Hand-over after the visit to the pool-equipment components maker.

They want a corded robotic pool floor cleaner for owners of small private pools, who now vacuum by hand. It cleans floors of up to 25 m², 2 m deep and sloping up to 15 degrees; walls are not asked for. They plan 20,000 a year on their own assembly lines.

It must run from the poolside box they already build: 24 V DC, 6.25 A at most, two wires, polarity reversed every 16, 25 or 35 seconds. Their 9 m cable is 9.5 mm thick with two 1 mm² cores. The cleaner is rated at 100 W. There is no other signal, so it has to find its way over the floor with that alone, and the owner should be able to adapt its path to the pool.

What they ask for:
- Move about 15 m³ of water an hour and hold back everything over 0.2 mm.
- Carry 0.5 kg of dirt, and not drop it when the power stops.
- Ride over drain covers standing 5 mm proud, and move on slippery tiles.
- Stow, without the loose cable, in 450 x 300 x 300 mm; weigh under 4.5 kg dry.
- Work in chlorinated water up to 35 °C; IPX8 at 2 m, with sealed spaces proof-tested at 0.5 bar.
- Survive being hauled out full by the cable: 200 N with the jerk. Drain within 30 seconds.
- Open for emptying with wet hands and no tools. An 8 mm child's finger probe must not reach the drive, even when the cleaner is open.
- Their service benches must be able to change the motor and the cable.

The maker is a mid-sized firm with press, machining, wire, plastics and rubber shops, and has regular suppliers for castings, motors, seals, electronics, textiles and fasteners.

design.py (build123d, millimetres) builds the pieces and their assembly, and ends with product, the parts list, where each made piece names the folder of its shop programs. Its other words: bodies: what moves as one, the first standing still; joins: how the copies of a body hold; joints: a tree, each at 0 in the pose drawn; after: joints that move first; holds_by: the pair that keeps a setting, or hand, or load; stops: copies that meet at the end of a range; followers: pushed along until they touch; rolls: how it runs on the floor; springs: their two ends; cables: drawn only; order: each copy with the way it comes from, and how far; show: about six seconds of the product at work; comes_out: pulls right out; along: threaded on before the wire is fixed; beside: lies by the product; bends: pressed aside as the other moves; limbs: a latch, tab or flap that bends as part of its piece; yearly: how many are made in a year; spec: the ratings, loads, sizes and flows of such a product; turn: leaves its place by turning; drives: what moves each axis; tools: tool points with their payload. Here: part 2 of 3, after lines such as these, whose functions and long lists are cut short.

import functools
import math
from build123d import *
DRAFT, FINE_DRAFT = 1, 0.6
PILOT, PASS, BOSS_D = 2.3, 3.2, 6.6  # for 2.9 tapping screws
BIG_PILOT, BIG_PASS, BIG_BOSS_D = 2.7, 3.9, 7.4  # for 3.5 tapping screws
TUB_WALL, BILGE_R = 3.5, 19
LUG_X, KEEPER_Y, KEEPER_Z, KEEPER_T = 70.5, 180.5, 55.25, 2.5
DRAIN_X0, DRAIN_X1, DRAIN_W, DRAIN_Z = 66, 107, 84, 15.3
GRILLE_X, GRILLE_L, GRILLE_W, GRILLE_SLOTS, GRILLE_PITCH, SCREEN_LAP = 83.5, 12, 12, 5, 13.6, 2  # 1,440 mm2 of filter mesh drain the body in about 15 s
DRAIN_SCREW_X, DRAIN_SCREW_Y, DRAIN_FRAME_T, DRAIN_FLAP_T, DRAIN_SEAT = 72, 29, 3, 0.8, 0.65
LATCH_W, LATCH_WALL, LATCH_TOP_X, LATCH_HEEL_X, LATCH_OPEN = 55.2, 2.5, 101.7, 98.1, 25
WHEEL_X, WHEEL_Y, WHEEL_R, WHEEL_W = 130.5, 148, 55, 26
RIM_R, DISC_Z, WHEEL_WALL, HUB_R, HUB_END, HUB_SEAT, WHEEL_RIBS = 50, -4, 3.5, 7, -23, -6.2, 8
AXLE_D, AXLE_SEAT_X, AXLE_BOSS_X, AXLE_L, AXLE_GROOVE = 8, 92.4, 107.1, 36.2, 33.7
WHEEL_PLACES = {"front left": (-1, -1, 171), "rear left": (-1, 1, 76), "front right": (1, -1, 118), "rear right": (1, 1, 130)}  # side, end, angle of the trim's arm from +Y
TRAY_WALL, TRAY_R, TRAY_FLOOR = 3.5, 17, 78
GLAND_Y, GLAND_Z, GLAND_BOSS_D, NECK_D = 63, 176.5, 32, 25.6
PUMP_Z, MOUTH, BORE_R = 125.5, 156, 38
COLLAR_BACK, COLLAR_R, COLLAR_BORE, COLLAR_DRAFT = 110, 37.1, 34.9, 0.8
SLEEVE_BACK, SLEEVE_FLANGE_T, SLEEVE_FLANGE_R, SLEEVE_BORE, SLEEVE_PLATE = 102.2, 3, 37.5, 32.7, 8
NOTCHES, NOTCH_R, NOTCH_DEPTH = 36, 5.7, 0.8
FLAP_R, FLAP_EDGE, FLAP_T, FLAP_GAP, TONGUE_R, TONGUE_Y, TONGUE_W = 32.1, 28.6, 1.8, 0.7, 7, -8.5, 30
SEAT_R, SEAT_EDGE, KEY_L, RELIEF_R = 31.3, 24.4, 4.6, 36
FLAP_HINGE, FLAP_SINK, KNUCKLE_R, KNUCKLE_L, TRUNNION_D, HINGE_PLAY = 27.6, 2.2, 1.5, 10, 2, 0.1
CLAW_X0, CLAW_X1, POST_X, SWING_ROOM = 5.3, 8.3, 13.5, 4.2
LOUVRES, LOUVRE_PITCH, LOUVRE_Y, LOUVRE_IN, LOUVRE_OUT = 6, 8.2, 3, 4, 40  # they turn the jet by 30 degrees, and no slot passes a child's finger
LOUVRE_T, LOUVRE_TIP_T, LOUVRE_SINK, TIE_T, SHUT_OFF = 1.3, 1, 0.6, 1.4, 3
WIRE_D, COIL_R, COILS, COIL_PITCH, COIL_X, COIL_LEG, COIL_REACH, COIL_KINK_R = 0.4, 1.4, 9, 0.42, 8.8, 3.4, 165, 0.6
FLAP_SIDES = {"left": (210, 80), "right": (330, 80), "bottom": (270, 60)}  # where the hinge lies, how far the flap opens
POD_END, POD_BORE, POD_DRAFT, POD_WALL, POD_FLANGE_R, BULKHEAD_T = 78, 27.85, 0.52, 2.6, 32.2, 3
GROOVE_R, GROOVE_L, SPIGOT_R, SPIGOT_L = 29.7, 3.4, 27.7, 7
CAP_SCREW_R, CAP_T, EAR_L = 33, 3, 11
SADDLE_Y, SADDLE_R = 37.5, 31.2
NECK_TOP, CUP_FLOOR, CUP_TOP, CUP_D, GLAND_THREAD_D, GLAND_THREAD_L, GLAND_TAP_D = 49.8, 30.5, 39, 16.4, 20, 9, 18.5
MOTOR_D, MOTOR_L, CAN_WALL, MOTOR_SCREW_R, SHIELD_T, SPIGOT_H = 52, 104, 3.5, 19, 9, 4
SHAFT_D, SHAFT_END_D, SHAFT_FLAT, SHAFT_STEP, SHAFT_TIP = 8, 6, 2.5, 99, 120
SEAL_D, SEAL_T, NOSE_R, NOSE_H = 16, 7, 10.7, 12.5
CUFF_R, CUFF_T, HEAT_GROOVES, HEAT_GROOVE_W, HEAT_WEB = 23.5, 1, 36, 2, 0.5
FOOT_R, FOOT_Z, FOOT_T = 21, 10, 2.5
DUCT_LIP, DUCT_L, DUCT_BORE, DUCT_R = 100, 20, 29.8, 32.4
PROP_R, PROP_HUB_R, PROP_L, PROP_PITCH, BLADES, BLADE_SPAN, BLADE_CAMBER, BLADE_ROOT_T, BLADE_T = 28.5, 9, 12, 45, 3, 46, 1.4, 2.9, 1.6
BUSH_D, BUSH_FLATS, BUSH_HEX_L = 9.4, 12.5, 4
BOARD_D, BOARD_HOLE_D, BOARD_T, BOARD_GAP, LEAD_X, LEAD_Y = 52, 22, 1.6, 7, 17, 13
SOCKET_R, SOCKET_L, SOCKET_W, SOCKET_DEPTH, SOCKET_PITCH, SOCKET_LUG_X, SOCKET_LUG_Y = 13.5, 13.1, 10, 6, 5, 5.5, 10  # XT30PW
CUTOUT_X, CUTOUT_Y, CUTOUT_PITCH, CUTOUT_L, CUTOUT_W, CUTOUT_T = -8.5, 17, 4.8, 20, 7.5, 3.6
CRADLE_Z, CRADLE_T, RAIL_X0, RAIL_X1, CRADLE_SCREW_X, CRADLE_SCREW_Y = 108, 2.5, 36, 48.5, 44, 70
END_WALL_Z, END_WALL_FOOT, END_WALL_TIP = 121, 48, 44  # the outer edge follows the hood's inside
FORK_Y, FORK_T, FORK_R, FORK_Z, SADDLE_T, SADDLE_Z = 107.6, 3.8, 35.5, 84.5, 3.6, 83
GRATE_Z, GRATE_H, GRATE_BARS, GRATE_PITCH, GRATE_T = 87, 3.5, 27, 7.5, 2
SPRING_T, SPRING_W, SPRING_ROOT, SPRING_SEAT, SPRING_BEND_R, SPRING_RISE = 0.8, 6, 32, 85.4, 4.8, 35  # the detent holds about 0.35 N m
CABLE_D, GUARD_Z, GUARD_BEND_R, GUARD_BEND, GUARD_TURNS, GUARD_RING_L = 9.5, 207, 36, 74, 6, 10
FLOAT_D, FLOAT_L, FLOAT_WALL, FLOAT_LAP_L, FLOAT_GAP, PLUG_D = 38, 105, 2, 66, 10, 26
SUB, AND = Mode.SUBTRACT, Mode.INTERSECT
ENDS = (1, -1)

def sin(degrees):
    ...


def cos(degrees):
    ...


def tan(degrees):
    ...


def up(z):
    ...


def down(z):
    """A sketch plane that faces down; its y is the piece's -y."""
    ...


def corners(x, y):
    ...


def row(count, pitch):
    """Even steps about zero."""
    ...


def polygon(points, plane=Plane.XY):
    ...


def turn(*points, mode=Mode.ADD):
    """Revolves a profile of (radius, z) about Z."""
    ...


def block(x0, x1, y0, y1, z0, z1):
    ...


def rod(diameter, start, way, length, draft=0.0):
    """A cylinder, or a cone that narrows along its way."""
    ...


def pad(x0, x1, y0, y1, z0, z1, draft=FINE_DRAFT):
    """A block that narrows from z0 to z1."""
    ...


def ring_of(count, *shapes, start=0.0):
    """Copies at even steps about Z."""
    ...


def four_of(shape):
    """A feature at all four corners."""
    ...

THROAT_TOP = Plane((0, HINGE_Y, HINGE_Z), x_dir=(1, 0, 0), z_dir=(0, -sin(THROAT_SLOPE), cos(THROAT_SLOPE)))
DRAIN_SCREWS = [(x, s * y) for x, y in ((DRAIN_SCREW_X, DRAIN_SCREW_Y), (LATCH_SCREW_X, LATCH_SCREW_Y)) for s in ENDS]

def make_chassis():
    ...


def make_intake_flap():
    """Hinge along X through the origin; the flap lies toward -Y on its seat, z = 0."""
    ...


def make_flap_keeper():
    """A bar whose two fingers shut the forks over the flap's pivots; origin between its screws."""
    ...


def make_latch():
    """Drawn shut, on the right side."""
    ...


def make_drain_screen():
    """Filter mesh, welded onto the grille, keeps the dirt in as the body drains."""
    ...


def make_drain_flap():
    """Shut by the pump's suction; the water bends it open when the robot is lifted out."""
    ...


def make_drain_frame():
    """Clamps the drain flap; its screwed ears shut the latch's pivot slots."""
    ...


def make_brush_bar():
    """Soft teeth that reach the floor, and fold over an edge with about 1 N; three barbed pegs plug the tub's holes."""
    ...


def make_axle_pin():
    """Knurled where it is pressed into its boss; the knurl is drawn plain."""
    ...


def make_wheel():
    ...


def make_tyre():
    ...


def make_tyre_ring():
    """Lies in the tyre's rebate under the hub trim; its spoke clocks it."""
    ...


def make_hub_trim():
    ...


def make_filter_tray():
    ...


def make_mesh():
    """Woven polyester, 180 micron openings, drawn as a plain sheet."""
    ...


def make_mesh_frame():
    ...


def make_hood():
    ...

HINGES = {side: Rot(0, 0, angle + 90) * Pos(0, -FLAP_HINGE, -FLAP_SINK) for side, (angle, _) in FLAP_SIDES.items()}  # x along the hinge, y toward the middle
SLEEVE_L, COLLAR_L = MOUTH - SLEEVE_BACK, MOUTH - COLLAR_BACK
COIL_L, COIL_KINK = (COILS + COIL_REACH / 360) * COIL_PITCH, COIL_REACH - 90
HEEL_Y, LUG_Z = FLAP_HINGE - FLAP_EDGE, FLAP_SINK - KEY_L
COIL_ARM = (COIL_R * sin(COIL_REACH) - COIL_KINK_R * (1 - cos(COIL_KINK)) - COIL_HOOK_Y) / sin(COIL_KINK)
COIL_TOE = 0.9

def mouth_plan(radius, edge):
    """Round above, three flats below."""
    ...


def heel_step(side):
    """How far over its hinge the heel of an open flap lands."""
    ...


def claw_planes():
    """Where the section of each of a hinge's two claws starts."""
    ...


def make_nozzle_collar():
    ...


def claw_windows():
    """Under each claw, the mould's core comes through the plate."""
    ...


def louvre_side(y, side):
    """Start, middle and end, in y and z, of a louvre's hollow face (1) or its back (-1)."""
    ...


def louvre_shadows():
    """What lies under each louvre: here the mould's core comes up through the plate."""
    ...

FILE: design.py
@functools.cache
def make_nozzle_sleeve():
    lean, back = tan(FINE_DRAFT), -SLEEVE_L
    outer, r, floor = COLLAR_BORE - 0.04, TRUNNION_D / 2, -KNUCKLE_R - HINGE_PLAY
    with BuildPart() as sleeve:
        turn((0, 0), (outer - 0.3, 0), (outer, -0.5), (outer + (SLEEVE_L - SLEEVE_FLANGE_T) * lean, back + SLEEVE_FLANGE_T), (SLEEVE_FLANGE_R, back + SLEEVE_FLANGE_T), (SLEEVE_FLANGE_R, back),
             (SLEEVE_BORE + 0.7, back), (SLEEVE_BORE, back + 1), (SLEEVE_BORE - (SLEEVE_L - SLEEVE_PLATE) * lean, -SLEEVE_PLATE), (0, -SLEEVE_PLATE))
        # the mouth, with a tie that keeps the louvres from spreading; both are drafted outward, and inward under each louvre
        mouth = down(0) * mouth_plan(SEAT_R, SEAT_EDGE).rotate(Axis.Z, 180)
        with BuildPart(mode=Mode.PRIVATE) as outward:
            extrude(mouth, SLEEVE_PLATE, taper=FINE_DRAFT)
            add(pad(-TIE_T / 2, TIE_T / 2, -SEAT_R - 1, SEAT_R + 1, -SLEEVE_PLATE, -LOUVRE_SINK / 3), mode=SUB)
        with BuildPart(mode=Mode.PRIVATE) as inward:
            extrude(mouth, SLEEVE_PLATE + 0.5, taper=-FINE_DRAFT)
            add(pad(0.1 - TIE_T / 2, TIE_T / 2 - 0.1, -SEAT_R - 1, SEAT_R + 1, 0, -SLEEVE_PLATE - 1), mode=SUB)
        add([outward.part, *[shadow & half for shadow in louvre_shadows() for half in inward.solids()]], mode=SUB)
        # curved louvres throw the jet toward the index
        with BuildPart(mode=Mode.PRIVATE) as louvres:
            with BuildSketch(Plane.YZ):
                for y in row(LOUVRES, LOUVRE_PITCH):
                    with BuildLine():
                        hollow, round_back = ThreePointArc(*louvre_side(y, 1)), ThreePointArc(*louvre_side(y, -1))
                        for end in (0, 1):
                            Line(hollow @ end, round_back @ end)
                    make_face()
            extrude(amount=SEAT_R + 1, both=True)
            extrude(mouth_plan(SEAT_R + 0.5, SEAT_EDGE + 0.5), -SLEEVE_PLATE, mode=AND)
        add(louvres.part)
        add(pad(-1.5, 1.5, COLLAR_BORE - 1, COLLAR_R, -KEY_L, 1, -DRAFT), mode=SUB)
        with BuildSketch(up(back)):
            with PolarLocations(SLEEVE_FLANGE_R + NOTCH_R - NOTCH_DEPTH, NOTCHES):
                Circle(NOTCH_R)
        extrude(amount=SLEEVE_FLANGE_T, mode=SUB)
        # each flap slides into a pocket from outside, with its spring on its post; its heel lands on the step beside the pocket
        for side, hinge in HINGES.items():
            rooms = [(-30, 30, 0.1, heel_step(side)), (-30, 30, HINGE_PLAY - SWING_ROOM, LUG_Z), (-CLAW_X1 - 0.3, POST_X + 0.3, KNUCKLE_R + 0.3, floor), (-CLAW_X1 - 0.2, CLAW_X1 + 0.2, -0.6, LUG_Z)]
            add([hinge * pad(x0, x1, -12, y, z, 3, -DRAFT) for x0, x1, y, z in rooms], mode=SUB)
        top = FLAP_SINK - HINGE_PLAY
        claw = [(-r, r + HINGE_PLAY), (-r, top - 0.3), (-0.4, top - 0.05), (0, top), (KNUCKLE_R + 0.5, top), (KNUCKLE_R + 0.5, floor - 0.5), (r, floor - 0.5), (r, r + HINGE_PLAY)]
        add([hinge * Solid.extrude(polygon(claw, plane), (CLAW_X1 - CLAW_X0, 0, 0)) for hinge in HINGES.values() for plane in claw_planes()])
        add(claw_windows(), mode=SUB)
    return sleeve.part


def tongue_plan(grow):
    """The bottom flap: a round tip on flanks that run to the mouth's lower corners."""
    tip, foot = TONGUE_R + grow, Vector(TONGUE_W / 2 + grow, -FLAP_EDGE)
    reach = foot - Vector(0, TONGUE_Y)
    angle = math.atan2(reach.Y, reach.X) + math.acos(tip / reach.length)
    x, y = tip * math.cos(angle), TONGUE_Y + tip * math.sin(angle)
    with BuildSketch() as plan:
        with BuildLine():
            Polyline((-x, y), (-foot.X, foot.Y), foot, (x, y))
            ThreePointArc((x, y), (0, TONGUE_Y + tip), (-x, y))
        make_face()
    return plan.face()


def flap_on(plan, hinge):
    """A plate with a bevelled edge, on a knuckle with two trunnions; the longer is the spring's post. The hinge lies along X."""
    with BuildPart() as flap:
        extrude(hinge.inverse() * plan, FLAP_T - 0.8, dir=(0, 0, 1))
        extrude(flap.faces().sort_by(Axis.Z)[-1], 0.8, taper=40)
        add(rod(2 * KNUCKLE_R, (-KNUCKLE_L / 2, 0, 0), (1, 0, 0), KNUCKLE_L))
        extrude(polygon([(-KNUCKLE_R, 0), (KNUCKLE_R, 0), (KNUCKLE_R, FLAP_SINK + 0.3), (-0.9, FLAP_SINK + 0.3), (-0.9, FLAP_SINK)], Plane.YZ), KNUCKLE_L / 2, both=True)
        for way, end in ((1, POST_X), (-1, CLAW_X1)):
            add(rod(TRUNNION_D, (way * KNUCKLE_L / 2, 0, 0), (way, 0, 0), end - KNUCKLE_L / 2, FINE_DRAFT))
        chamfer([flap.edges().filter_by(GeomType.CIRCLE).filter_by(lambda edge: edge.radius < TRUNNION_D / 2).sort_by(Axis.X)[k] for k in (0, -1)], 0.3)
    return flap.part


@functools.cache
def make_bottom_flap():
    return flap_on(tongue_plan(0), HINGES["bottom"])


def wing_plan(side):
    with BuildSketch() as plan:
        add(mouth_plan(FLAP_R, FLAP_EDGE))
        add(tongue_plan(FLAP_GAP), mode=SUB)
        with Locations((0, -FLAP_EDGE)):
            Rectangle(2 * FLAP_R, 2, mode=SUB)
        split(bisect_by=Plane.YZ.offset(FLAP_GAP / 2))
        if side == "left":
            mirror(about=Plane.YZ, mode=Mode.REPLACE)
    return plan.face()


@functools.cache
def make_right_flap():
    return flap_on(wing_plan("right"), HINGES["right"])


@functools.cache
def make_left_flap():
    return flap_on(wing_plan("left"), HINGES["left"])


def flap_spring_leg():
    """The spring's moving leg, from the coil's end round the flap's heel."""
    with BuildLine(Plane.YZ.offset(COIL_X + COIL_L)) as leg:
        arm = PolarLine((COIL_R * sin(COIL_REACH), -COIL_R * cos(COIL_REACH)), COIL_ARM, COIL_REACH)
        kink = JernArc(arm @ 1, arm % 1, COIL_KINK_R, -COIL_KINK)
        PolarLine(kink @ 1, COIL_TOE, 90)
    return Wire(leg.edges())


@functools.cache
def make_flap_spring():
    """Holds a flap shut with 1 N mm and is wound to 5 when it is open; the jet pushes with 30 or more."""
    leg, half = flap_spring_leg(), WIRE_D / 2 + 0.02
    with BuildPart() as spring:
        with BuildSketch(Plane.YZ.offset(COIL_X - half)):
            Circle(COIL_R + half)
            Circle(COIL_R - half, mode=SUB)
        extrude(amount=COIL_L + 2 * half)
        add(rod(WIRE_D, (COIL_X, 0, -COIL_R), (0, -1, 0), COIL_LEG))
        add(Solid.sweep(Face(Wire.make_circle(WIRE_D / 2, Plane(leg @ 0, z_dir=leg % 0))), leg))
    return spring.part


# ---------------------------------------------------------------- pump

CAP_SCREWS = [(CAP_SCREW_R * cos(a), CAP_SCREW_R * sin(a)) for a in range(45, 360, 90)]
FEET = [(FOOT_R * cos(a), FOOT_R * sin(a)) for a in (90, 210, 330)]
VANE_RIDGE = [(FOOT_R + 4.8, FOOT_T / 2), (DUCT_BORE, DUCT_LIP - POD_END - FOOT_Z + 2)]
MOTOR_SCREWS = [(s * MOTOR_SCREW_R, 0) for s in ENDS]
MOTOR_FACE, MOTOR_BACK = -MOTOR_L / 2, MOTOR_L / 2
BOARD_Y = MOTOR_BACK + BOARD_GAP
SOCKET_T, SOCKET_TOP = 2 * (GLAND_Y - BOARD_Y - BOARD_T), SOCKET_R + SOCKET_L
LEAD_TOP = GLAND_Z - PUMP_Z - GLAND_THREAD_L  # the gland's spigot bears here on the lead's collar
LEAD_RING_Z = (CUP_FLOOR + CUP_TOP) / 2 - 0.5
SEAL_Z = MOTOR_BACK + SPIGOT_H + 0.2 - POD_END  # in the cap, just clear of the motor's spigot
BOARD_HOLES = [*[(s * x, y, d) for s in ENDS for x, y, d in ((SOCKET_PITCH / 2, -SOCKET_R, 1.9), (SOCKET_LUG_X, -SOCKET_R - SOCKET_LUG_Y, 1), (LEAD_X, LEAD_Y, 1.75))],
               *[(CUTOUT_X, CUTOUT_Y + y, 1.6) for y in row(2, CUTOUT_PITCH)]]


def pod_bore(y):
    """The radius of the motor's room."""
    return POD_BORE - (POD_END - GROOVE_L - y) * tan(POD_DRAFT)


def key_plan(grow):
    """The XT30 plug's outline, keyed by two cut corners."""
    x, y = SOCKET_W / 2 + grow, SOCKET_T / 2 + grow
    return polygon([(-x, -y), (x - 1.2, -y), (x, 1.2 - y), (x, y - 1.2), (x - 1.2, y), (-x, y)])


def housing_rooms():
    """What the two side cores form: the front room, and the motor's room."""
    rooms = []
    for s, wall in ((-1, MOTOR_FACE - BULKHEAD_T), (1, MOTOR_FACE)):
        end, step = s * POD_END, s * (POD_END - GROOVE_L)
        with BuildPart() as room:
            floor = [(pod_bore(-wall), wall)] if s < 0 else [(CUFF_R - 0.5, wall), (CUFF_R - 0.2, wall - CUFF_T), (pod_bore(wall - CUFF_T), wall - CUFF_T)]
            revolve(polygon([(0, wall), *floor, (POD_BORE, step), (GROOVE_R, step), (GROOVE_R, end - s * 0.8), (GROOVE_R + 0.3, end), (0, end)]), Axis.Y)
            add([rod(PILOT, (x, end, z), (0, -s, 0), EAR_L - 0.5) for x, z in CAP_SCREWS])
            if s < 0:
                add([rod(2 * NOSE_R + 1, (0, wall, 0), (0, 1, 0), BULKHEAD_T), *[rod(4.4, (x, wall, z), (0, 1, 0), BULKHEAD_T) for x, z in MOTOR_SCREWS]])
        rooms.append(room.part)
    return rooms


def neck_bore():
    """M20 x 1.5 for the gland, over a cup for the lead's moulded end and a keyed slot for its plug."""
    r, thread_r = CUP_D / 2, GLAND_THREAD_D / 2
    with BuildPart() as bore:
        turn((0, CUP_FLOOR), (r - 0.08, CUP_FLOOR), (r, CUP_TOP - 1), (r + 0.4, CUP_TOP), (thread_r, CUP_TOP), (thread_r, NECK_TOP), (0, NECK_TOP))
        extrude(up(CUP_FLOOR) * key_plan(0.3), 4, dir=(0, 0, -1))
    return bore.part.translate((0, GLAND_Y, 0))


@functools.cache
def make_motor_housing():
    """About the pump's axis, Y."""
    thick, thin, flange = POD_BORE + POD_WALL, pod_bore(MOTOR_FACE) + POD_WALL, POD_END - EAR_L - 1.5
    with BuildPart() as housing:
        profile = [(0, -POD_END), (POD_FLANGE_R, -POD_END), (POD_FLANGE_R, 5 - POD_END), (thick, 7 - POD_END), (thick - 0.2, MOTOR_FACE - BULKHEAD_T), (thin, MOTOR_FACE + 2)]
        for y in (-SADDLE_Y, SADDLE_Y):
            r = pod_bore(y) + POD_WALL
            profile += [(r, y - 3), (SADDLE_R, y - 1.8), (SADDLE_R, y + 1.8), (r, y + 3)]
        revolve(polygon(profile + [(thick, POD_END - 7), (POD_FLANGE_R, POD_END - 5), (POD_FLANGE_R, POD_END), (0, POD_END)]), Axis.Y)
        # screw bosses, webbed to the tube along the mould's pull
        (x, z), r = CAP_SCREWS[0], BOSS_D / 2 - 0.3
        with BuildPart(mode=Mode.PRIVATE) as ear:
            with BuildSketch(Plane.XZ.offset(-POD_END)):
                with Locations((x, z)):
                    Circle(r)
                Polygon((x - r - 0.2, 8), (x + r + 0.3, 8), (x + r, z), (x - r, z), align=None)
            extrude(amount=EAR_L + 3)
            split(bisect_by=Plane((0, flange, z), z_dir=(0, cos(2), -sin(2))))
        add(four_of(ear.solid()) + four_of(ear.solid().mirror(Plane.XY)))
        add(rod(NECK_D + 0.5, (0, GLAND_Y, 22), (0, 0, 1), NECK_TOP - 22, FINE_DRAFT))
        add([*housing_rooms(), neck_bore()], mode=SUB)
    return housing.part


@functools.cache
def make_end_cap():
    """Outward along +Z, with its flange on z = 0. One bore of its tube takes the shaft seal and the motor's spigot, so the lip runs within 0.05 of the shaft's axis."""
    with BuildPart() as cap:
        with BuildSketch():
            Circle(POD_FLANGE_R)
            for angle in (45, 135):
                SlotCenterToCenter(2 * CAP_SCREW_R, BOSS_D, rotation=angle)
            with Locations(*CAP_SCREWS):
                Circle(PASS / 2, mode=SUB)
            Circle(NOSE_R - 1, mode=SUB)
        extrude(amount=CAP_T)
        turn((SPIGOT_R - 2.4, 0), (SPIGOT_R, 0), (SPIGOT_R, -GROOVE_L - 0.5), (SPIGOT_R - 0.1, 0.7 - SPIGOT_L), (SPIGOT_R - 0.6, -SPIGOT_L), (SPIGOT_R - 2.2, -SPIGOT_L))
        r, tip, web = SEAL_D / 2, MOTOR_BACK + 0.5 - POD_END, SEAL_Z + SEAL_T
        turn((r + 0.5, tip), (r + 0.02, tip + 0.6), (r - 0.01, SEAL_Z - 0.2), (r - 0.08, SEAL_Z + 0.4), (r - 0.145, web), (SHAFT_D / 2 + 1, web), (SHAFT_D / 2 + 1, web + 2.4), (r - 0.1, web + 2.4), (r + 0.2, NOSE_H),
             (NOSE_R - 0.4, NOSE_H), (NOSE_R - 0.05, NOSE_H - 0.5), (NOSE_R + 0.1, CAP_T), (NOSE_R + 0.05, 0), (NOSE_R - 0.25, tip + 0.6), (NOSE_R - 0.7, tip))
        add([rod(BOSS_D, (x, y, CAP_T), (0, 0, 1), FOOT_Z - CAP_T, DRAFT) for x, y in FEET])
        add([rod(PILOT, (x, y, FOOT_Z), (0, 0, -1), 8) for x, y in FEET], mode=SUB)
    return cap.part


@functools.cache
def make_duct():
    """The propeller's shroud on three vanes; the nozzle turns on its outside. Its feet stand on z = 0."""
    lip = DUCT_LIP - POD_END - FOOT_Z
    lean = DUCT_L * tan(FINE_DRAFT)
    with BuildPart() as duct:
        turn((DUCT_BORE + 1.2, lip), (DUCT_R, lip), (DUCT_R - lean, lip + DUCT_L - 0.8), (DUCT_R - lean - 0.5, lip + DUCT_L),
             (DUCT_BORE + lean, lip + DUCT_L), (DUCT_BORE, lip + 2), (DUCT_BORE + 0.3, lip + 0.8))
        with BuildSketch():
            Circle(NOSE_R + 3)
            with PolarLocations(FOOT_R - 3.5, len(FEET), 90):
                RectangleRounded(16, 7, 2)
            Circle(NOSE_R + 0.1, mode=SUB)  # pilots on the cap's nose
            with Locations(*FEET):
                Circle(PASS / 2, mode=SUB)
        extrude(amount=FOOT_T)
        # vanes of diamond section, with the ridge on the parting line
        (r0, z0), (r1, z1) = VANE_RIDGE
        side = polygon([(FOOT_R + 3, 0), (FOOT_R + 7.5, 0), (DUCT_R - 0.5, lip - 3), (DUCT_R - 0.2, lip + 1.5), (DUCT_BORE, z1), (DUCT_BORE - 2.6, lip - 3), (FOOT_R + 3, FOOT_T)], Plane.XZ)
        run = Vector(r1 - r0, 0, z1 - z0)
        diamond = polygon([(r0 - 9, 0), (r0, -1.7), (r0 + 9, 0), (r0, 1.7)], up(z0)).translate(run * -0.5)
        vane = extrude(side, 2, both=True, mode=Mode.PRIVATE) & Solid.extrude(diamond, run * 2)
        add(ring_of(len(FEET), vane.solid(), start=90))
    return duct.part


def blade_loft(inner, outer, under=0.0):
    """A blade, cambered toward its back and thinned to its edges; or what lies so far under its middle."""
    rise, sections = PROP_PITCH * BLADE_SPAN / 360, []
    for along in row(7, 1 / 6):
        belly, lower, upper = 1 - 4 * along**2, [], []
        for r, thick in ((inner, BLADE_ROOT_T), (outer, BLADE_T)):
            z, half = PROP_L / 2 + rise * along - BLADE_CAMBER * belly * r / PROP_R, thick * (0.6 + 0.4 * belly) / 2
            lower.append((r, z - (under or half)))
            upper.append((r, z if under else z + half))
        sections.append(polygon(lower + upper[::-1], Plane.XZ).rotate(Axis.Z, BLADE_SPAN * along).outer_wire())
    return Solid.make_loft(sections)


def blade_shadows(outer):
    """What lies under the middle of each blade."""
    return ring_of(BLADES, blade_loft(PROP_HUB_R - 1, outer, PROP_L))


def bush_body():
    with BuildPart() as body:
        add(rod(BUSH_D, (0, 0, 0), (0, 0, 1), PROP_L))
        with BuildSketch(up(PROP_L / 2)):
            RegularPolygon(BUSH_FLATS / 2, 6, major_radius=False, rotation=30)
        extrude(amount=BUSH_HEX_L / 2, both=True)
    return body.part


def bush_bore():
    with BuildSketch() as bore:
        Circle(SHAFT_END_D / 2)
        with Locations((SHAFT_FLAT + 1.03, 0)):
            Rectangle(2, SHAFT_END_D, mode=SUB)
    return bore.face()


@functools.cache
def make_propeller_bush():
    """The nut clamps it steel on steel against the shaft's shoulder; its flat and its hexagon carry the torque."""
    with BuildPart() as bush:
        add(bush_body())
        extrude(bush_bore(), PROP_L, mode=SUB)
    return bush.part


@functools.cache
def make_propeller():
    """Right-handed. At 3,000 rpm it blows 17.5 m3/h at 0.043 bar with 0.09 N m; turned backward behind shut flaps, its narrow, cambered blades take 0.08."""
    with BuildPart() as propeller:
        # the hub is drafted upward, and downward under each blade
        add(rod(2 * PROP_HUB_R + 0.34, (0, 0, 0), (0, 0, 1), PROP_L, 0.7))
        add(blade_shadows(PROP_HUB_R + 1), mode=SUB)
        add(rod(2 * PROP_HUB_R, (0, 0, PROP_L), (0, 0, -1), PROP_L, 0.7))
        add(ring_of(BLADES, blade_loft(PROP_HUB_R - 0.5, PROP_R)))
        add(bush_body(), mode=SUB)
    return propeller.part


@functools.cache
def make_motor_case():
    """Can, two magnets, brush holders and two end shields, each with a spigot turned true to its bearing; the face on z = 0."""
    r, spigot = MOTOR_D / 2, SEAL_D / 2 - 0.04
    shield = [(r - CAN_WALL, SHIELD_T), (11, SHIELD_T), (11, 2), (4.5, 2), (4.5, -SPIGOT_H), (spigot - 0.4, -SPIGOT_H), (spigot, 0.4 - SPIGOT_H), (spigot, 0), (r - 0.5, 0), (r, 0.5)]
    with BuildPart() as case:
        turn(*shield, *[(x, MOTOR_L - z) for x, z in reversed(shield)])
        with BuildSketch(up(16)):
            Circle(r - CAN_WALL + 0.1)
            Circle(18.5, mode=SUB)
            Rectangle(MOTOR_D, 14, mode=SUB)
        extrude(amount=MOTOR_L - 46)
        add(ring_of(2, block(9.1, r - 1, -3.5, 3.5, MOTOR_L - 20, MOTOR_L - 12)))
        add([rod(4, (x, y, 0), (0, 0, 1), 7.5) for x, y in MOTOR_SCREWS] + [rod(3, (x, y, MOTOR_L), (0, 0, -1), 7.5) for x, y in MOTOR_SCREWS], mode=SUB)
    return case.part


@functools.cache
def make_motor_armature():
    """Through shaft with flats and M5 ends, slotted core, windings and commutator; origin at the robot's middle."""
    r, end, z, back = SHAFT_D / 2, SHAFT_END_D / 2 - 0.025, MOTOR_FACE, MOTOR_BACK
    tip = [(0, SHAFT_TIP), (2, SHAFT_TIP), (2.5, SHAFT_TIP - 0.5), (2.5, SHAFT_STEP + PROP_L - 0.5), (end, SHAFT_STEP + PROP_L - 1), (end, SHAFT_STEP), (r - 0.3, SHAFT_STEP), (r, SHAFT_STEP - 1)]
    core = [(r, z + 11), (13, z + 11), (16, z + 14), (16, z + 18), (18, z + 18), (18, back - 32), (16, back - 32), (16, back - 27), (13, back - 23), (9, back - 23), (9, back - 11), (r, back - 11)]
    with BuildPart() as armature:
        turn(*[(x, -y) for x, y in tip], *core, *reversed(tip))
        add(ring_of(12, block(16.2, 19, -1, 1, z + 17, back - 31)), mode=SUB)
        add([block(SHAFT_FLAT, r, -r, r, s * SHAFT_STEP, s * (SHAFT_STEP + PROP_L)) for s in ENDS], mode=SUB)
    return armature.part


@functools.cache
def make_tube(bore, outside, length):
    with BuildPart() as tube:
        turn((bore / 2, 0), (outside / 2, 0), (outside / 2, length), (bore / 2, length))
    return tube.part


@functools.cache
def make_shaft_seal():
    r, lip = SEAL_D / 2, SHAFT_D / 2
    with BuildPart() as seal:
        turn((lip, 0), (r - 0.4, 0), (r, 0.6), (r, SEAL_T), (r - 1.2, SEAL_T), (r - 1.2, 2), (lip + 2, 2), (lip + 2, 6), (lip + 0.6, 6), (lip, 5), (lip + 0.8, 2), (lip, 0.6))
    return seal.part


@functools.cache
def make_filter_board():
    """A ring round the rear cap's tube: socket, thermal cut-out, and chokes and capacitors against the brushes' noise."""
    with BuildPart() as board:
        with BuildSketch():
            Circle(BOARD_D / 2)
            Circle(BOARD_HOLE_D / 2, mode=SUB)
            with Locations(*MOTOR_SCREWS):
                Circle(PASS / 2, mode=SUB)
            for x, y, d in BOARD_HOLES:
                with Locations((x, y)):
                    Circle(d / 2, mode=SUB)
        extrude(amount=BOARD_T)
    return board.part


@functools.cache
def make_supply_socket():
    """XT30PW: it lies on the board and opens upward under the neck; origin on the pump's axis."""
    with BuildPart() as socket:
        add(block(-SOCKET_W / 2, SOCKET_W / 2, -SOCKET_T / 2, SOCKET_T / 2, SOCKET_R + 2, SOCKET_TOP))
        extrude(up(SOCKET_TOP) * key_plan(-0.6), SOCKET_DEPTH, dir=(0, 0, -1), mode=SUB)
        for x in row(2, SOCKET_PITCH):
            add([rod(2, (x, 0, SOCKET_R - 0.9), (0, 0, 1), SOCKET_L - 0.6), rod(1.6, (x, 0, SOCKET_R), (0, -1, 0), SOCKET_T / 2 + BOARD_T + 1)])
    return socket.part


@functools.cache
def make_lead_end():
    """Moulded onto the cable's jacket round an XT30 plug. The gland traps its collar, so a pull on the cable goes into the neck's thread."""
    r, groove = CUP_D / 2 - 0.2, CUP_D / 2 - 1.65
    with BuildPart() as end:
        turn((0, CUP_FLOOR), (r - 0.5, CUP_FLOOR), (r, CUP_FLOOR + 0.5), (r, LEAD_RING_Z - 1.35), (groove, LEAD_RING_Z - 1.35), (groove, LEAD_RING_Z + 1.35), (r, LEAD_RING_Z + 1.35),
             (r, CUP_TOP), (GLAND_TAP_D / 2 - 0.2, CUP_TOP), (GLAND_TAP_D / 2 - 0.2, LEAD_TOP), (0, LEAD_TOP))
        extrude(up(CUP_FLOOR) * key_plan(0.1), CUP_FLOOR - SOCKET_TOP - 0.3, dir=(0, 0, -1))
        extrude(up(CUP_FLOOR) * key_plan(-0.7), CUP_FLOOR - SOCKET_TOP + SOCKET_DEPTH - 0.5, dir=(0, 0, -1))
        add([rod(2, (x, 0, SOCKET_TOP), (0, 0, -1), SOCKET_DEPTH) for x in row(2, SOCKET_PITCH)], mode=SUB)
    return end.part


@functools.cache
def make_thermal_cutout():
    """Lies on the motor's brush end, z = 0; its legs go through the board."""
    with BuildPart() as cutout:
        with BuildSketch():
            with Locations((CUTOUT_X + 2.5 + CUTOUT_L / 2, CUTOUT_Y)):
                RectangleRounded(CUTOUT_L, CUTOUT_W, 1.5)
        extrude(amount=CUTOUT_T)
        for y in row(2, CUTOUT_PITCH):
            knee = Vector(CUTOUT_X, CUTOUT_Y + y, CUTOUT_T / 2)
            add([rod(1.1, knee, (1, 0, 0), 3), rod(1.4, knee - Vector(0, 0, 0.7), (0, 0, 1), BOARD_GAP + BOARD_T)])
    return cutout.part


@functools.cache
def make_heat_sleeve():
    """Leads the motor's 37 W of loss to the water with 25 K of rise. Its cuff draws it, greased, into the housing's taper, which wedges it onto the can in the last 17 mm, and is clamped under the motor's face."""
    ends, bore, cuff = (MOTOR_FACE - CUFF_T, MOTOR_BACK - 1), MOTOR_D / 2 - 0.1, MOTOR_FACE + 0.15
    with BuildPart() as sleeve:
        turn(*[(pod_bore(z) + 0.05, z) for z in ends], (bore, ends[1]), (bore, cuff), (CUFF_R, cuff), (CUFF_R, ends[0]))
        # grooves give the squeezed ribs room to bulge
        add(ring_of(HEAT_GROOVES, block(bore + HEAT_WEB, POD_BORE + 1, -HEAT_GROOVE_W / 2, HEAT_GROOVE_W / 2, *ends), start=180 / HEAT_GROOVES), mode=SUB)
    return sleeve.part


@functools.cache
def make_neck_gasket():
    with BuildPart() as gasket:
        with BuildSketch():
            Circle(NECK_D / 2)
            Circle(9.8, mode=SUB)
        extrude(amount=1.5)
    return gasket.part


SPRING_Y = FORK_Y - FORK_T / 2 - SPRING_W / 2  # along the fork, which keeps the spring from swivelling

@functools.cache
def make_cradle():
    """A trough on two rails. Its saddles carry the motor housing, its forks keep the nozzles in, and its grate and end walls keep fingers from the propellers when the cover is off."""
    under, end, lean = CRADLE_Z - CRADLE_T, FORK_Y + FORK_T / 2 - 0.4, (CRADLE_Z - GRATE_Z) * tan(DRAFT)
    with BuildPart() as cradle:
        with BuildSketch(up(under)):
            with GridLocations(RAIL_X0 + RAIL_X1 + 1, 0, 2, 1):
                RectangleRounded(RAIL_X1 - RAIL_X0 - 1, 2 * end, 1)
            with Locations(*corners(CRADLE_SCREW_X, CRADLE_SCREW_Y)):
                Circle(BIG_PASS / 2, mode=SUB)
        extrude(amount=CRADLE_T)
        wall = polygon([(RAIL_X0, GRATE_Z), (RAIL_X0 + CRADLE_T, GRATE_Z), (RAIL_X0 + CRADLE_T + lean, CRADLE_Z), (RAIL_X0 + lean, CRADLE_Z)], Plane.XZ)
        add(ring_of(2, extrude(wall, end, both=True, mode=Mode.PRIVATE).solid()))
        side, bars = RAIL_X0 + 1, row(GRATE_BARS, GRATE_PITCH)
        add([pad(-side, side, y - GRATE_T / 2, y + GRATE_T / 2, GRATE_Z, GRATE_Z + GRATE_H) for y in bars])
        add(pad(-GRATE_T / 2, GRATE_T / 2, bars[0], bars[-1], GRATE_Z, GRATE_Z + GRATE_H))
        for y, thick, radius, low in ((SADDLE_Y, SADDLE_T, SADDLE_R, SADDLE_Z), (FORK_Y, FORK_T, FORK_R, FORK_Z)):
            with BuildPart(mode=Mode.PRIVATE) as plate:
                add([pad(-side, side, y - thick / 2, y + thick / 2, GRATE_Z, z) for z in (CRADLE_Z, low)])
                add(rod(2 * radius, (0, y - 5, PUMP_Z), (0, 1, 0), 10), mode=SUB)
            add(ring_of(2, plate.solid()))
        # walls on the rails' ends leave about 6.5 mm beside the nozzles, where a finger could double back to a propeller
        wall = polygon([(RAIL_X0, CRADLE_Z - 1), (END_WALL_FOOT, CRADLE_Z - 1), (END_WALL_TIP, END_WALL_Z), (RAIL_X0 + 0.2, END_WALL_Z)], Plane.XZ)
        wall = (extrude(wall, CRADLE_T, both=True, mode=Mode.PRIVATE) & pad(RAIL_X0 - 1, RAIL_X1 + 1, -CRADLE_T / 2, CRADLE_T / 2, CRADLE_Z - 1, END_WALL_Z)).solid()
        add(four_of(wall.translate((0, FORK_Y, 0))))
        # bosses for the detent springs
        add(ring_of(2, rod(BOSS_D + 0.4, (SPRING_ROOT, SPRING_Y, SPRING_SEAT), (0, 0, 1), 12.5, FINE_DRAFT),
                    pad(SPRING_ROOT - 1.2, side, SPRING_Y + 1.5, FORK_Y, GRATE_Z, SPRING_SEAT + 12), pad(SPRING_ROOT - 1.2, side, bars[-1], SPRING_Y + 2, GRATE_Z, GRATE_Z + GRATE_H)))
        add(ring_of(2, rod(PILOT + 0.1, (SPRING_ROOT, SPRING_Y, SPRING_SEAT), (0, 0, 1), 10.5, FINE_DRAFT)), mode=SUB)
    return cradle.part


SPRING_LIFT = PUMP_Z - SLEEVE_FLANGE_R + NOTCH_DEPTH - SPRING_SEAT
SPRING_HEEL, SPRING_FLAT, SPRING_LEAN, SPRING_TOE = 6, 4, 2, 2
SPRING_RUN = SPRING_ROOT - SPRING_FLAT - (2 * SPRING_BEND_R + SPRING_T) * sin(SPRING_RISE)  # what the arm and the ramp cover, along and up
SPRING_CLIMB = SPRING_LIFT - (2 * SPRING_BEND_R + SPRING_T) * (1 - cos(SPRING_RISE))
SPRING_ARM = (SPRING_RUN * sin(SPRING_RISE) - SPRING_CLIMB * cos(SPRING_RISE)) / sin(SPRING_RISE - SPRING_LEAN)
SPRING_RAMP = (SPRING_CLIMB * cos(SPRING_LEAN) - SPRING_RUN * sin(SPRING_LEAN)) / sin(SPRING_RISE - SPRING_LEAN)


@functools.cache
def make_detent_spring():
    """The screw's hole at the origin, the top face on z = 0, the nose toward +X."""
    r = SPRING_BEND_R + SPRING_T / 2
    with BuildPart() as spring:
        with BuildSketch(Plane.XZ):
            with BuildLine():
                flat = Line((-SPRING_HEEL, -SPRING_T / 2), (SPRING_FLAT, -SPRING_T / 2))
                root = JernArc(flat @ 1, flat % 1, r, SPRING_LEAN)
                arm = PolarLine(root @ 1, SPRING_ARM, SPRING_LEAN)
                knee = JernArc(arm @ 1, arm % 1, r, SPRING_RISE - SPRING_LEAN)
                ramp = PolarLine(knee @ 1, SPRING_RAMP, SPRING_RISE)
                nose = JernArc(ramp @ 1, ramp % 1, r, -2 * SPRING_RISE)
                PolarLine(nose @ 1, SPRING_TOE, -SPRING_RISE)
            trace(line_width=SPRING_T)
        extrude(amount=SPRING_W / 2, both=True)
        add(rod(PASS, (0, 0, -1), (0, 0, 1), 2), mode=SUB)
    return spring.part


# ---------------------------------------------------------------- cable fittings


def guard_point(angle, run=0.0):
    """A place on the cable's bend over the gland, and its way."""
    way = Vector(-sin(angle), 0, cos(angle))
    return Vector(GUARD_BEND_R * (cos(angle) - 1), 0, GUARD_Z - GLAND_Z + GUARD_BEND_R * sin(angle)) + way * run, way


@functools.cache
def make_gland():
    """M20 x 1.5 with a spiral guard, bent as the cable lies; its shoulder on z = 0."""
    top, steps = GUARD_Z - GLAND_Z, 12 * GUARD_TURNS
    with BuildPart() as gland:
        turn((0, -GLAND_THREAD_L), (9.4, -GLAND_THREAD_L), (10, 0.6 - GLAND_THREAD_L), (10, 0), (12.8, 0), (12.8, 1.5), (10, 1.5), (10, 23), (10.6, 23), (10.2, top - 2), (9, top + 0.5), (0, top + 0.5))
        for z, high, flats in ((1.5, 6, 23), (11, 13, 22)):
            with BuildPart(mode=Mode.PRIVATE) as nut:
                with BuildSketch(up(z)):
                    RegularPolygon(flats / 2, 6, major_radius=False, rotation=20)
                extrude(amount=high)
                turn((0, z), (flats / 2, z), (flats / 2 + 2, z + 1.5), (flats / 2 + 2, z + high - 1.5), (flats / 2 - 0.2, z + high), (0, z + high), mode=AND)
            add(nut.part)
        add(rod(CABLE_D + 0.3, (0, 0, -GLAND_THREAD_L), (0, 0, 1), top + GLAND_THREAD_L + 3), mode=SUB)
        coil = []
        for k in range(-3, steps + 4):
            centre, way = guard_point(GUARD_BEND * k / steps)
            across = Vector(way.Z, 0, -way.X)
            coil.append(centre + (across * cos(30 * k) + Vector(0, 1, 0) * sin(30 * k)) * (8.2 - 1.2 * k / steps))
        path = Edge.make_spline(coil)
        add(Solid.sweep(Face(Wire.make_circle(2, Plane(path @ 0, z_dir=path % 0))), path, is_frenet=True))
        start, way = guard_point(GUARD_BEND)
        add(rod(18.6, start, way, GUARD_RING_L, 4).cut(rod(CABLE_D + 0.4, start, way, GUARD_RING_L)))
    return gland.part


def float_body(inset):
    with BuildPart() as body:
        with BuildSketch():
            SlotOverall(FLOAT_L - 2 * inset, FLOAT_D - 2 * inset)
            split(bisect_by=Plane.XZ)
        revolve(axis=Axis.X, revolution_arc=-180)
    return body.part


@functools.cache
def make_float_shell():
    """Half a float along X, with a tongue on one side and a rebate on the other."""
    r = FLOAT_D / 2 - FLOAT_WALL
    with BuildPart() as shell:
        add(float_body(0))
        add(float_body(FLOAT_WALL), mode=SUB)
        add(rod(CABLE_D, (-FLOAT_L, 0, 0), (1, 0, 0), 2 * FLOAT_L), mode=SUB)
        add(block(-FLOAT_LAP_L / 2, FLOAT_LAP_L / 2, r, r + 0.9, -1.2, 0.5))
        add(block(-FLOAT_LAP_L / 2 - 0.1, FLOAT_LAP_L / 2 + 0.1, -r + 0.5, -r - 0.95, -1, 1.3), mode=SUB)
        add([block(x - 9, x + 9, s * (r + 1.2), s * (FLOAT_D / 2 + 0.4), 0, 2.5) for x, s in corners(FLOAT_L / 5, 1)])
    return shell.part


@functools.cache
def make_float_core():
    """Closed-cell foam that fills the shells; glued to them and to the cable."""
    r, half = FLOAT_D / 2 - FLOAT_WALL - 0.05, FLOAT_L / 2 - FLOAT_WALL - 2
    with BuildPart() as core:
        with BuildSketch(Plane.XZ):
            SlotOverall(FLOAT_L - 2 * FLOAT_WALL - 0.1, 2 * r, rotation=90)
            Polygon((CABLE_D / 2 + 0.9, -half), (r, -half), (r - 0.6, -FLOAT_L / 3), (r - 0.05, 0), (r - 0.6, FLOAT_L / 3), (r, half),
                    (CABLE_D / 2 + 0.9, half), (CABLE_D / 2, 0), align=None, mode=AND)
        revolve(axis=Axis.Z)
    return core.part


@functools.cache
def make_plug():
    """Two poles, keyed by a notch, with a screw cap."""
    with BuildPart() as plug:
        turn((0, 0), (6.5, 0), (8.5, 18), (9.5, 18), (9.5, 36), (PLUG_D / 2, 36), (PLUG_D / 2, 52), (10, 52), (10, 44), (8, 44), (8, 56), (0, 56))
        add([block(-1.2, 1.2, 6.5, 9, 45, 57), *[rod(2.5, (3.5 * s, 0, 46), (0, 0, 1), 11) for s in ENDS]], mode=SUB)
    return plug.part


# ---------------------------------------------------------------- standard parts


@functools.cache
def make_pan_screw(d, length, head_d, head_h, point):
    with BuildPart() as screw:
        turn((0, -length), (d * (0.1 if point > 1 else 0.39), -length), (d / 2, point - length), (d / 2, 0), (head_d / 2, 0), (head_d / 2, head_h * 0.55), (head_d * 0.32, head_h), (0, head_h))
        add([block(-d * 0.45, d * 0.45, -d * 0.1, d * 0.1, head_h * 0.45, head_h).rotate(Axis.Z, a) for a in (0, 90)], mode=SUB)
    return screw.part


@functools.cache
def make_lock_nut():
    with BuildPart() as nut:
        with BuildSketch():
            RegularPolygon(4, 6, major_radius=False)
        extrude(amount=4.7)
        turn((0, 4.7), (3.75, 4.7), (3.2, 6.2), (0, 6.2))
        add(rod(5, (0, 0, 0), (0, 0, 1), 7), mode=SUB)
    return nut.part


@functools.cache
def make_e_clip():
    with BuildPart() as clip:
        with BuildSketch():
            Circle(7)
            Circle(3.5, mode=SUB)
            Polygon((0, -2.9), (8, -3.6), (8, 3.6), (0, 2.9), align=None, mode=SUB)
        extrude(amount=0.9)
    return clip.part


@functools.cache
def make_o_ring(bore, cord):
    """As fitted: squeezed 20%, in a groove that it fills to 73%."""
    with BuildPart() as ring:
        Torus((bore + cord) / 2, cord / 2)
    return ring.part


# ---------------------------------------------------------------- places

HALF_TURNS = [Rot(0, 0, 0), Rot(0, 0, 180)]
PUMP = Pos(0, 0, PUMP_Z) * Rot(-90, 0, 0)  # z toward the rear
NECK = Pos(0, GLAND_Y, PUMP_Z)
OUTWARD = [half * Pos(0, 0, PUMP_Z) * Rot(90, 0, 0) for half in HALF_TURNS]  # z toward the front, then toward the rear; y up
MOUTHS = [end * Pos(0, 0, MOUTH) for end in OUTWARD]
CAPS = [end * Pos(0, 0, POD_END) for end in OUTWARD]
PROPELLERS = [OUTWARD[0] * Pos(0, 0, SHAFT_STEP), OUTWARD[1] * Pos(0, 0, SHAFT_STEP) * Rot(0, 0, 180)]
WHEELS = [Location(Plane((side * WHEEL_X, end * WHEEL_Y, WHEEL_R), x_dir=(0, cos(arm), sin(arm)), z_dir=(side, 0, 0))) for side, end, arm in WHEEL_PLACES.values()]
FRONT_REAR = HALF_TURNS[::-1]  # for what is drawn at the rear
FLIP = Rot(180, 0, 0)
LEAD_LINE = Pos(-305, 135, 0) * Rot(0, 0, 65)
FLOATS = [LEAD_LINE * Pos((k + 0.5) * FLOAT_L + k * FLOAT_GAP, 0, FLOAT_D / 2) for k in range(2)]
PLUG = LEAD_LINE * Pos(2 * FLOAT_L + FLOAT_GAP + 15, -50, PLUG_D / 2) * Rot(90, 0, 0)

if __name__ == "__main__":
    short_screw, long_screw = make_pan_screw(2.9, 9.5, 5.5, 2.4, 2.3), make_pan_screw(2.9, 13, 5.5, 2.4, 2.3)
    assembly = Compound(children=[
        Location() * make_chassis(),  # Chassis-1
        *[end * Location(THROAT_TOP) * make_intake_flap() for end in FRONT_REAR],  # Intake flap
        *[end * Pos(0, KEEPER_Y, KEEPER_Z) * make_flap_keeper() for end in FRONT_REAR],  # Flap keeper
        *[end * Pos(s * LUG_X, KEEPER_Y, KEEPER_Z + KEEPER_T) * short_screw for end in FRONT_REAR for s in ENDS],  # Keeper screw
        *[side * make_latch() for side in HALF_TURNS],  # Latch
        *[side * Pos(GRILLE_X, 0, DRAIN_Z + TUB_WALL) * make_drain_screen() for side in HALF_TURNS],  # Drain screen
        *[side * Pos(0, 0, DRAIN_Z - DRAIN_FLAP_T) * make_drain_flap() for side in HALF_TURNS],  # Drain flap
        *[side * Pos(0, 0, DRAIN_Z - DRAIN_FRAME_T) * make_drain_frame() for side in HALF_TURNS],  # Drain frame
        *[side * Pos(x, y, DRAIN_Z - DRAIN_FRAME_T) * FLIP * short_screw for side in HALF_TURNS for x, y in DRAIN_SCREWS],  # Drain screw
        Location() * make_brush_bar(),  # Brush bar-1
        *[wheel * Pos(0, 0, AXLE_SEAT_X - WHEEL_X) * make_axle_pin() for wheel in WHEELS],  # Axle pin
        *[wheel * make_wheel() for wheel in WHEELS],  # Wheel
        *[wheel * make_tyre() for wheel in WHEELS],  # Tyre
        *[wheel * Pos(0, 0, HUB_SEAT + 0.2) * make_tube(8.4, 16, 1.6) for wheel in WHEELS],  # Wheel washer
        *[wheel * Pos(0, 0, AXLE_SEAT_X + AXLE_GROOVE + 0.025 - WHEEL_X) * make_e_clip() for wheel in WHEELS],  # Wheel clip
        *[wheel * make_tyre_ring() for wheel in WHEELS],  # Tyre ring
        *[wheel * make_hub_trim() for wheel in WHEELS],  # Hub trim
        Location() * make_filter_tray(),  # Filter tray-1
        Pos(0, 0, TRAY_FLOOR) * make_mesh_frame(),  # Mesh frame-1
        Pos(0, 0, TRAY_FLOOR) * make_mesh(),  # Filter mesh-1
        Location() * make_hood(),  # Hood-1
        Pos(0, 0, PUMP_Z) * make_motor_housing(),  # Motor housing-1
        PUMP * Pos(0, 0, MOTOR_FACE) * make_motor_case(),  # Motor case-1
        PUMP * make_motor_armature(),  # Motor armature-1
        *[PUMP * Pos(0, 0, z) * make_tube(SHAFT_D, 22, 7) for z in (MOTOR_FACE + 2, MOTOR_BACK - SHIELD_T)],  # Motor bearing
        PUMP * make_heat_sleeve(),  # Heat sleeve-1
        *[OUTWARD[0] * Pos(x, y, BULKHEAD_T - MOTOR_FACE) * make_pan_screw(4, 8, 8, 3.1, 0.5) for x, y in MOTOR_SCREWS],  # Motor screw
        *[PUMP * Pos(x, y, MOTOR_BACK) * make_tube(PASS, 6, BOARD_GAP) for x, y in MOTOR_SCREWS],  # Board spacer
        PUMP * Pos(0, 0, BOARD_Y) * make_filter_board(),  # Filter board-1
        NECK * make_supply_socket(),  # Supply socket-1
        PUMP * Pos(0, 0, MOTOR_BACK) * make_thermal_cutout(),  # Thermal cut-out-1
        *[PUMP * Pos(x, y, BOARD_Y + BOARD_T) * make_pan_screw(3, 14, 5.6, 2.4, 0.4) for x, y in MOTOR_SCREWS],  # Board screw
        *[cap * make_end_cap() for cap in CAPS],  # End cap
        *[cap * Pos(0, 0, -GROOVE_L / 2) * make_o_ring(55, 2.5) for cap in CAPS],  # Cap O-ring
        *[cap * Pos(0, 0, SEAL_Z) * make_shaft_seal() for cap in CAPS],  # Shaft seal
        *[cap * Pos(x, y, CAP_T) * long_screw for cap in CAPS for x, y in CAP_SCREWS],  # Cap screw
        *[cap * Pos(0, 0, FOOT_Z) * make_duct() for cap in CAPS],  # Duct
        *[cap * Pos(x, y, FOOT_Z + FOOT_T) * short_screw for cap in CAPS for x, y in FEET],  # Duct screw
        *[place * make_propeller() for place in PROPELLERS],  # Propeller
        *[place * make_propeller_bush() for place in PROPELLERS],  # Propeller bush
        *[place * Pos(0, 0, PROP_L) * make_tube(5.3, 10, 1) for place in PROPELLERS],  # Propeller washer
        *[place * Pos(0, 0, PROP_L + 1) * make_lock_nut() for place in PROPELLERS],  # Propeller nut
        NECK * make_lead_end(),  # Lead end-1
        NECK * Pos(0, 0, LEAD_RING_Z) * make_o_ring(13, 2),  # Lead O-ring-1
        NECK * Pos(0, 0, NECK_TOP) * make_neck_gasket(),  # Neck gasket-1
        Pos(0, GLAND_Y, GLAND_Z) * make_gland(),  # Cable gland-1
        Location() * make_cradle(),  # Cradle-1
        *[Pos(x, y, CRADLE_Z - CRADLE_T) * FLIP * make_pan_screw(3.5, 13, 6.6, 2.9, 2.8) for x, y in corners(CRADLE_SCREW_X, CRADLE_SCREW_Y)],  # Cradle screw
        *[end * Pos(SPRING_ROOT, SPRING_Y, SPRING_SEAT) * Rot(0, 0, 180) * make_detent_spring() for end in FRONT_REAR],  # Detent spring
        *[end * Pos(SPRING_ROOT, SPRING_Y, SPRING_SEAT - SPRING_T) * FLIP * short_screw for end in FRONT_REAR],  # Spring screw
        *[mouth * make_nozzle_collar() for mouth in MOUTHS],  # Nozzle collar
        *[mouth * make_nozzle_sleeve() for mouth in MOUTHS],  # Nozzle sleeve
        *[mouth * HINGES["left"] * make_left_flap() for mouth in MOUTHS],  # Left flap
        *[mouth * HINGES["right"] * make_right_flap() for mouth in MOUTHS],  # Right flap
        *[mouth * HINGES["bottom"] * make_bottom_flap() for mouth in MOUTHS],  # Bottom flap
        *[mouth * hinge * make_flap_spring() for mouth in MOUTHS for hinge in HINGES.values()],  # Flap spring
        *[place * Rot(angle, 0, 0) * make_float_shell() for place in FLOATS for angle in (0, 180)],  # Float shell
        *[place * Rot(0, 90, 0) * make_float_core() for place in FLOATS],  # Float core
        PLUG * make_plug(),  # Plug-1
    ])

# ---------------------------------------------------------------- product


def copies(name, *numbers):
    return [f"{name}-{n}" for n in numbers]


def some(name, count, group=1):
    """The copies of one piece that belong to the first, second, ... group."""
    return copies(name, *range(count * (group - 1) + 1, count * group + 1))


def point(place, x=0, y=0, z=0):
    return [round(v, 3) for v in (place * Pos(x, y, z)).position]


def way(place, x=0, y=0, z=0):
    return [round(v, 4) for v in (place * Pos(x, y, z)).position - place.position]


def put(names, direction, travel):
    return {"put": names, "from": direction, "travel": travel}


def made(name, material, finish, **more):
    return {name: {"folder": name.lower().replace(" ", "_"), "material": material, "finish": finish, **more}}


def stainless(standard):
    return {"bought": standard, "material": "stainless steel 316", "finish": "stainless steel"}


def thread(male, d, pitch, start, end):
    return {"male": male, "d": d, "pitch": pitch, "from": start, "to": end}


UP, DOWN, REARWARD = [0, 0, 1], [0, 0, -1], [0, 1, 0]
END_NAMES, SIDE_NAMES = {1: "front", 2: "rear"}, {1: "right", 2: "left"}
OUT = {1: [0, -1, 0], 2: [0, 1, 0]}
CHARCOAL, SLATE, BLACK, WHITE, GREY = "#1b1c20 plastic", "#1e2129 plastic", "#141416 plastic", "#f1f3f6 plastic", "#77797e plastic"
MOTOR = "brushed DC motor 52 mm, 24 V 100 W, 3000 rpm 0.2 N m, ferrite Y30 magnets, polished stainless through shaft on two 608 bearings, a 16 mm spigot at each end"
WHEEL_LIST = list(enumerate(zip(WHEEL_PLACES, WHEELS), 1))
FLAP_LIST = [(n, k, side, MOUTHS[n - 1] * hinge) for n in END_NAMES for k, (side, hinge) in enumerate(HINGES.items(), 1)]
LATCHES_OPEN = {"right latch": LATCH_OPEN, "left latch": LATCH_OPEN}
COVER_COUNTS = {"Hood": 1, "Motor housing": 1, "Motor case": 1, "Motor bearing": 2, "Heat sleeve": 1, "Motor screw": 2, "Board spacer": 2, "Filter board": 1, "Supply socket": 1,
                "Thermal cut-out": 1, "Board screw": 2, "End cap": 2, "Cap O-ring": 2, "Shaft seal": 2, "Cap screw": 8, "Duct": 2, "Duct screw": 6, "Lead end": 1, "Lead O-ring": 1,
                "Neck gasket": 1, "Cable gland": 1, "Cradle": 1, "Cradle screw": 4, "Detent spring": 2, "Spring screw": 2}
GUARD_TIP, GUARD_WAY = guard_point(GUARD_BEND, GUARD_RING_L)


def flaps(end, share):
    """Values of one nozzle's three flaps."""
    return {f"{end} {side} flap": swing * share for side, (_, swing) in FLAP_SIDES.items()}


product = {
    "name": "Jet-driven robotic pool floor cleaner",
    "yearly": 20000,
    "pieces": {
        **made("Chassis", "ABS", CHARCOAL), **made("Intake flap", "ABS", GREY), **made("Flap keeper", "ABS", CHARCOAL),
        **made("Latch", "acetal (POM)", "#4a4c50 plastic"), **made("Drain flap", "rubber EPDM", "black rubber"), **made("Drain frame", "ABS", CHARCOAL),
        **made("Brush bar", "TPE", "#77797e rubber"),
        **made("Drain screen", "fabric", "white fabric"), **made("Axle pin", "stainless steel 316", "stainless steel"),
        **made("Wheel", "ASA", "#dcdde0 plastic"), **made("Tyre", "TPE", "black rubber"), **made("Tyre ring", "ASA", "#4fc4b0 plastic"), **made("Hub trim", "ASA", BLACK),
        **made("Filter tray", "ABS", SLATE), **made("Mesh frame", "PP", CHARCOAL), **made("Filter mesh", "fabric", "white fabric"),
        **made("Hood", "ASA", WHITE), **made("Nozzle collar", "ASA", SLATE), **made("Nozzle sleeve", "ASA", BLACK),
        **made("Left flap", "ASA", GREY), **made("Right flap", "ASA", GREY), **made("Bottom flap", "ASA", GREY),
        **made("Motor housing", "PBT-GF30", BLACK, threads=[thread(False, GLAND_THREAD_D, 1.5, [0, GLAND_Y, NECK_TOP], [0, GLAND_Y, CUP_TOP])]),
        **made("End cap", "PBT-GF30", BLACK), **made("Duct", "ABS", CHARCOAL), **made("Propeller", "PA6-GF30", "#3a3c40 plastic"), **made("Cradle", "ABS", CHARCOAL),
        **made("Detent spring", "stainless spring steel 301", "stainless steel", flexible=True), **made("Neck gasket", "rubber EPDM", "black rubber"),
        **made("Flap spring", "stainless steel 316", "stainless steel", flexible=True), **made("Propeller bush", "sintered stainless steel", "stainless steel"),
        **made("Heat sleeve", "silicone", "#8d949c rubber"),  # a filled, heat-conducting grade of 1.5 W/m K
        **made("Filter board", "FR4", "green"), **made("Float shell", "ASA", "#d9dbdc plastic"), **made("Float core", "foam", "white foam"),
        "Motor case": {"bought": MOTOR, "material": "steel", "finish": "zinc steel", "grams": 600,
                       "threads": [thread(False, d, pitch, [x, y, z0], [x, y, z1]) for x, y in MOTOR_SCREWS for d, pitch, z0, z1 in ((4, 0.7, 0, 7.5), (3, 0.5, MOTOR_L, MOTOR_L - 7.5))]},
        "Motor armature": {"bought": MOTOR, "material": "stainless steel", "finish": "stainless steel", "grams": 520,
                           "threads": [thread(True, 5, 0.8, [0, 0, s * SHAFT_TIP], [0, 0, s * (SHAFT_STEP + PROP_L - 0.5)]) for s in ENDS]},
        "Motor bearing": {"bought": MOTOR, "material": "steel", "finish": "steel", "grams": 12},
        "Shaft seal": {"bought": "twin-lip radial shaft seal 8 x 16 x 7, FKM, greased", "material": "rubber FKM", "finish": "black rubber", "grams": 2},
        "Cap O-ring": {"bought": "ORING 55x2.5", "material": "rubber EPDM"}, "Lead O-ring": {"bought": "ORING 13x2", "material": "rubber EPDM"},
        "Lead end": {"bought": "keyed two-pole plug XT30, 15 A, moulded onto the lead with an anchor collar", "material": "PVC", "finish": BLACK, "grams": 5},
        "Thermal cut-out": {"bought": "bimetal motor protector and thermal cut-out, self-resetting, opens at 90 C, carries 8 A at 70 C", "material": "PBT-GF30", "finish": "white plastic", "grams": 2},
        "Cable gland": {"bought": "cable gland M20 x 1.5 with spiral bend guard, IP68", "material": "PA6", "finish": BLACK, "grams": 18, "threads": [thread(True, GLAND_THREAD_D, 1.5, [0, 0, 0], [0, 0, -GLAND_THREAD_L])]},
        "Plug": {"bought": "keyed two-pole cable plug with screw cap, IP67, 24 V 10 A", "material": "PA6", "finish": BLACK, "grams": 30},
        "Supply socket": {"bought": "keyed two-pole board socket XT30PW, 15 A", "material": "PA6", "finish": "yellow plastic", "grams": 2},
        "Board spacer": {"bought": "nylon spacer 3.2 x 6 x 7", "material": "PA6", "finish": "white plastic", "grams": 0.2},
        "Wheel washer": {"bought": "NYLON M8"}, "Wheel clip": stainless("DIN6799 7"),
        "Propeller washer": stainless("ISO7089 M5"), "Propeller nut": stainless("ISO7040 M5"),
        "Motor screw": stainless("ISO7045 M4x8"), "Board screw": stainless("ISO7045 M3x14"),  # both with a locking patch
        "Cap screw": stainless("TAPPING 2.9x13"), "Cradle screw": stainless("TAPPING 3.5x13"),
        **{name: stainless("TAPPING 2.9x9.5") for name in ("Keeper screw", "Drain screw", "Duct screw", "Spring screw")},
    },
    "bodies": {
        "chassis": ["Chassis-1"],
        **{f"{name} wheel": [f"{piece}-{n}" for piece in ("Wheel", "Tyre", "Tyre ring", "Hub trim")] for n, (name, _) in WHEEL_LIST},
        **{f"{side} latch": [f"Latch-{n}"] for n, side in SIDE_NAMES.items()},
        **{f"{end} intake": [f"Intake flap-{n}"] for n, end in END_NAMES.items()},
        "tray": ["Filter tray-1", "Mesh frame-1", "Filter mesh-1"],
        "cover": [copy for name, count in COVER_COUNTS.items() for copy in some(name, count)],
        "rotor": ["Motor armature-1", *some("Propeller", 2), *some("Propeller bush", 2), *some("Propeller washer", 2), *some("Propeller nut", 2)],
        **{f"{end} nozzle": [f"Nozzle collar-{n}", f"Nozzle sleeve-{n}"] for n, end in END_NAMES.items()},
        **{f"{END_NAMES[n]} {side} flap": [f"{side.capitalize()} flap-{n}"] for n, _, side, _ in FLAP_LIST},
    },
    "joins": [
        ["Brush bar-1", "Chassis-1", "snap"], ["Mesh frame-1", "Filter tray-1", "snap"], ["Mesh frame-1", "Filter mesh-1", "overmould"],
        ["Supply socket-1", "Filter board-1", "solder"], ["Thermal cut-out-1", "Filter board-1", "solder"],
        *[[screen, "Chassis-1", "weld"] for screen in some("Drain screen", 2)],
        *[join for n, _ in WHEEL_LIST for join in ([f"Axle pin-{n}", "Chassis-1", "press"], [f"Tyre-{n}", f"Wheel-{n}", "overmould"], [f"Hub trim-{n}", f"Wheel-{n}", "snap"])],
        *[join for n in END_NAMES for join in ([f"Shaft seal-{n}", f"End cap-{n}", "press"], [f"Nozzle collar-{n}", f"Nozzle sleeve-{n}", "weld"], [*some("Float shell", 2, n), "weld"],
                                                   [f"Float core-{n}", f"Float shell-{2 * n}", "glue"], [f"Propeller-{n}", f"Propeller bush-{n}", "overmould"])],
    ],
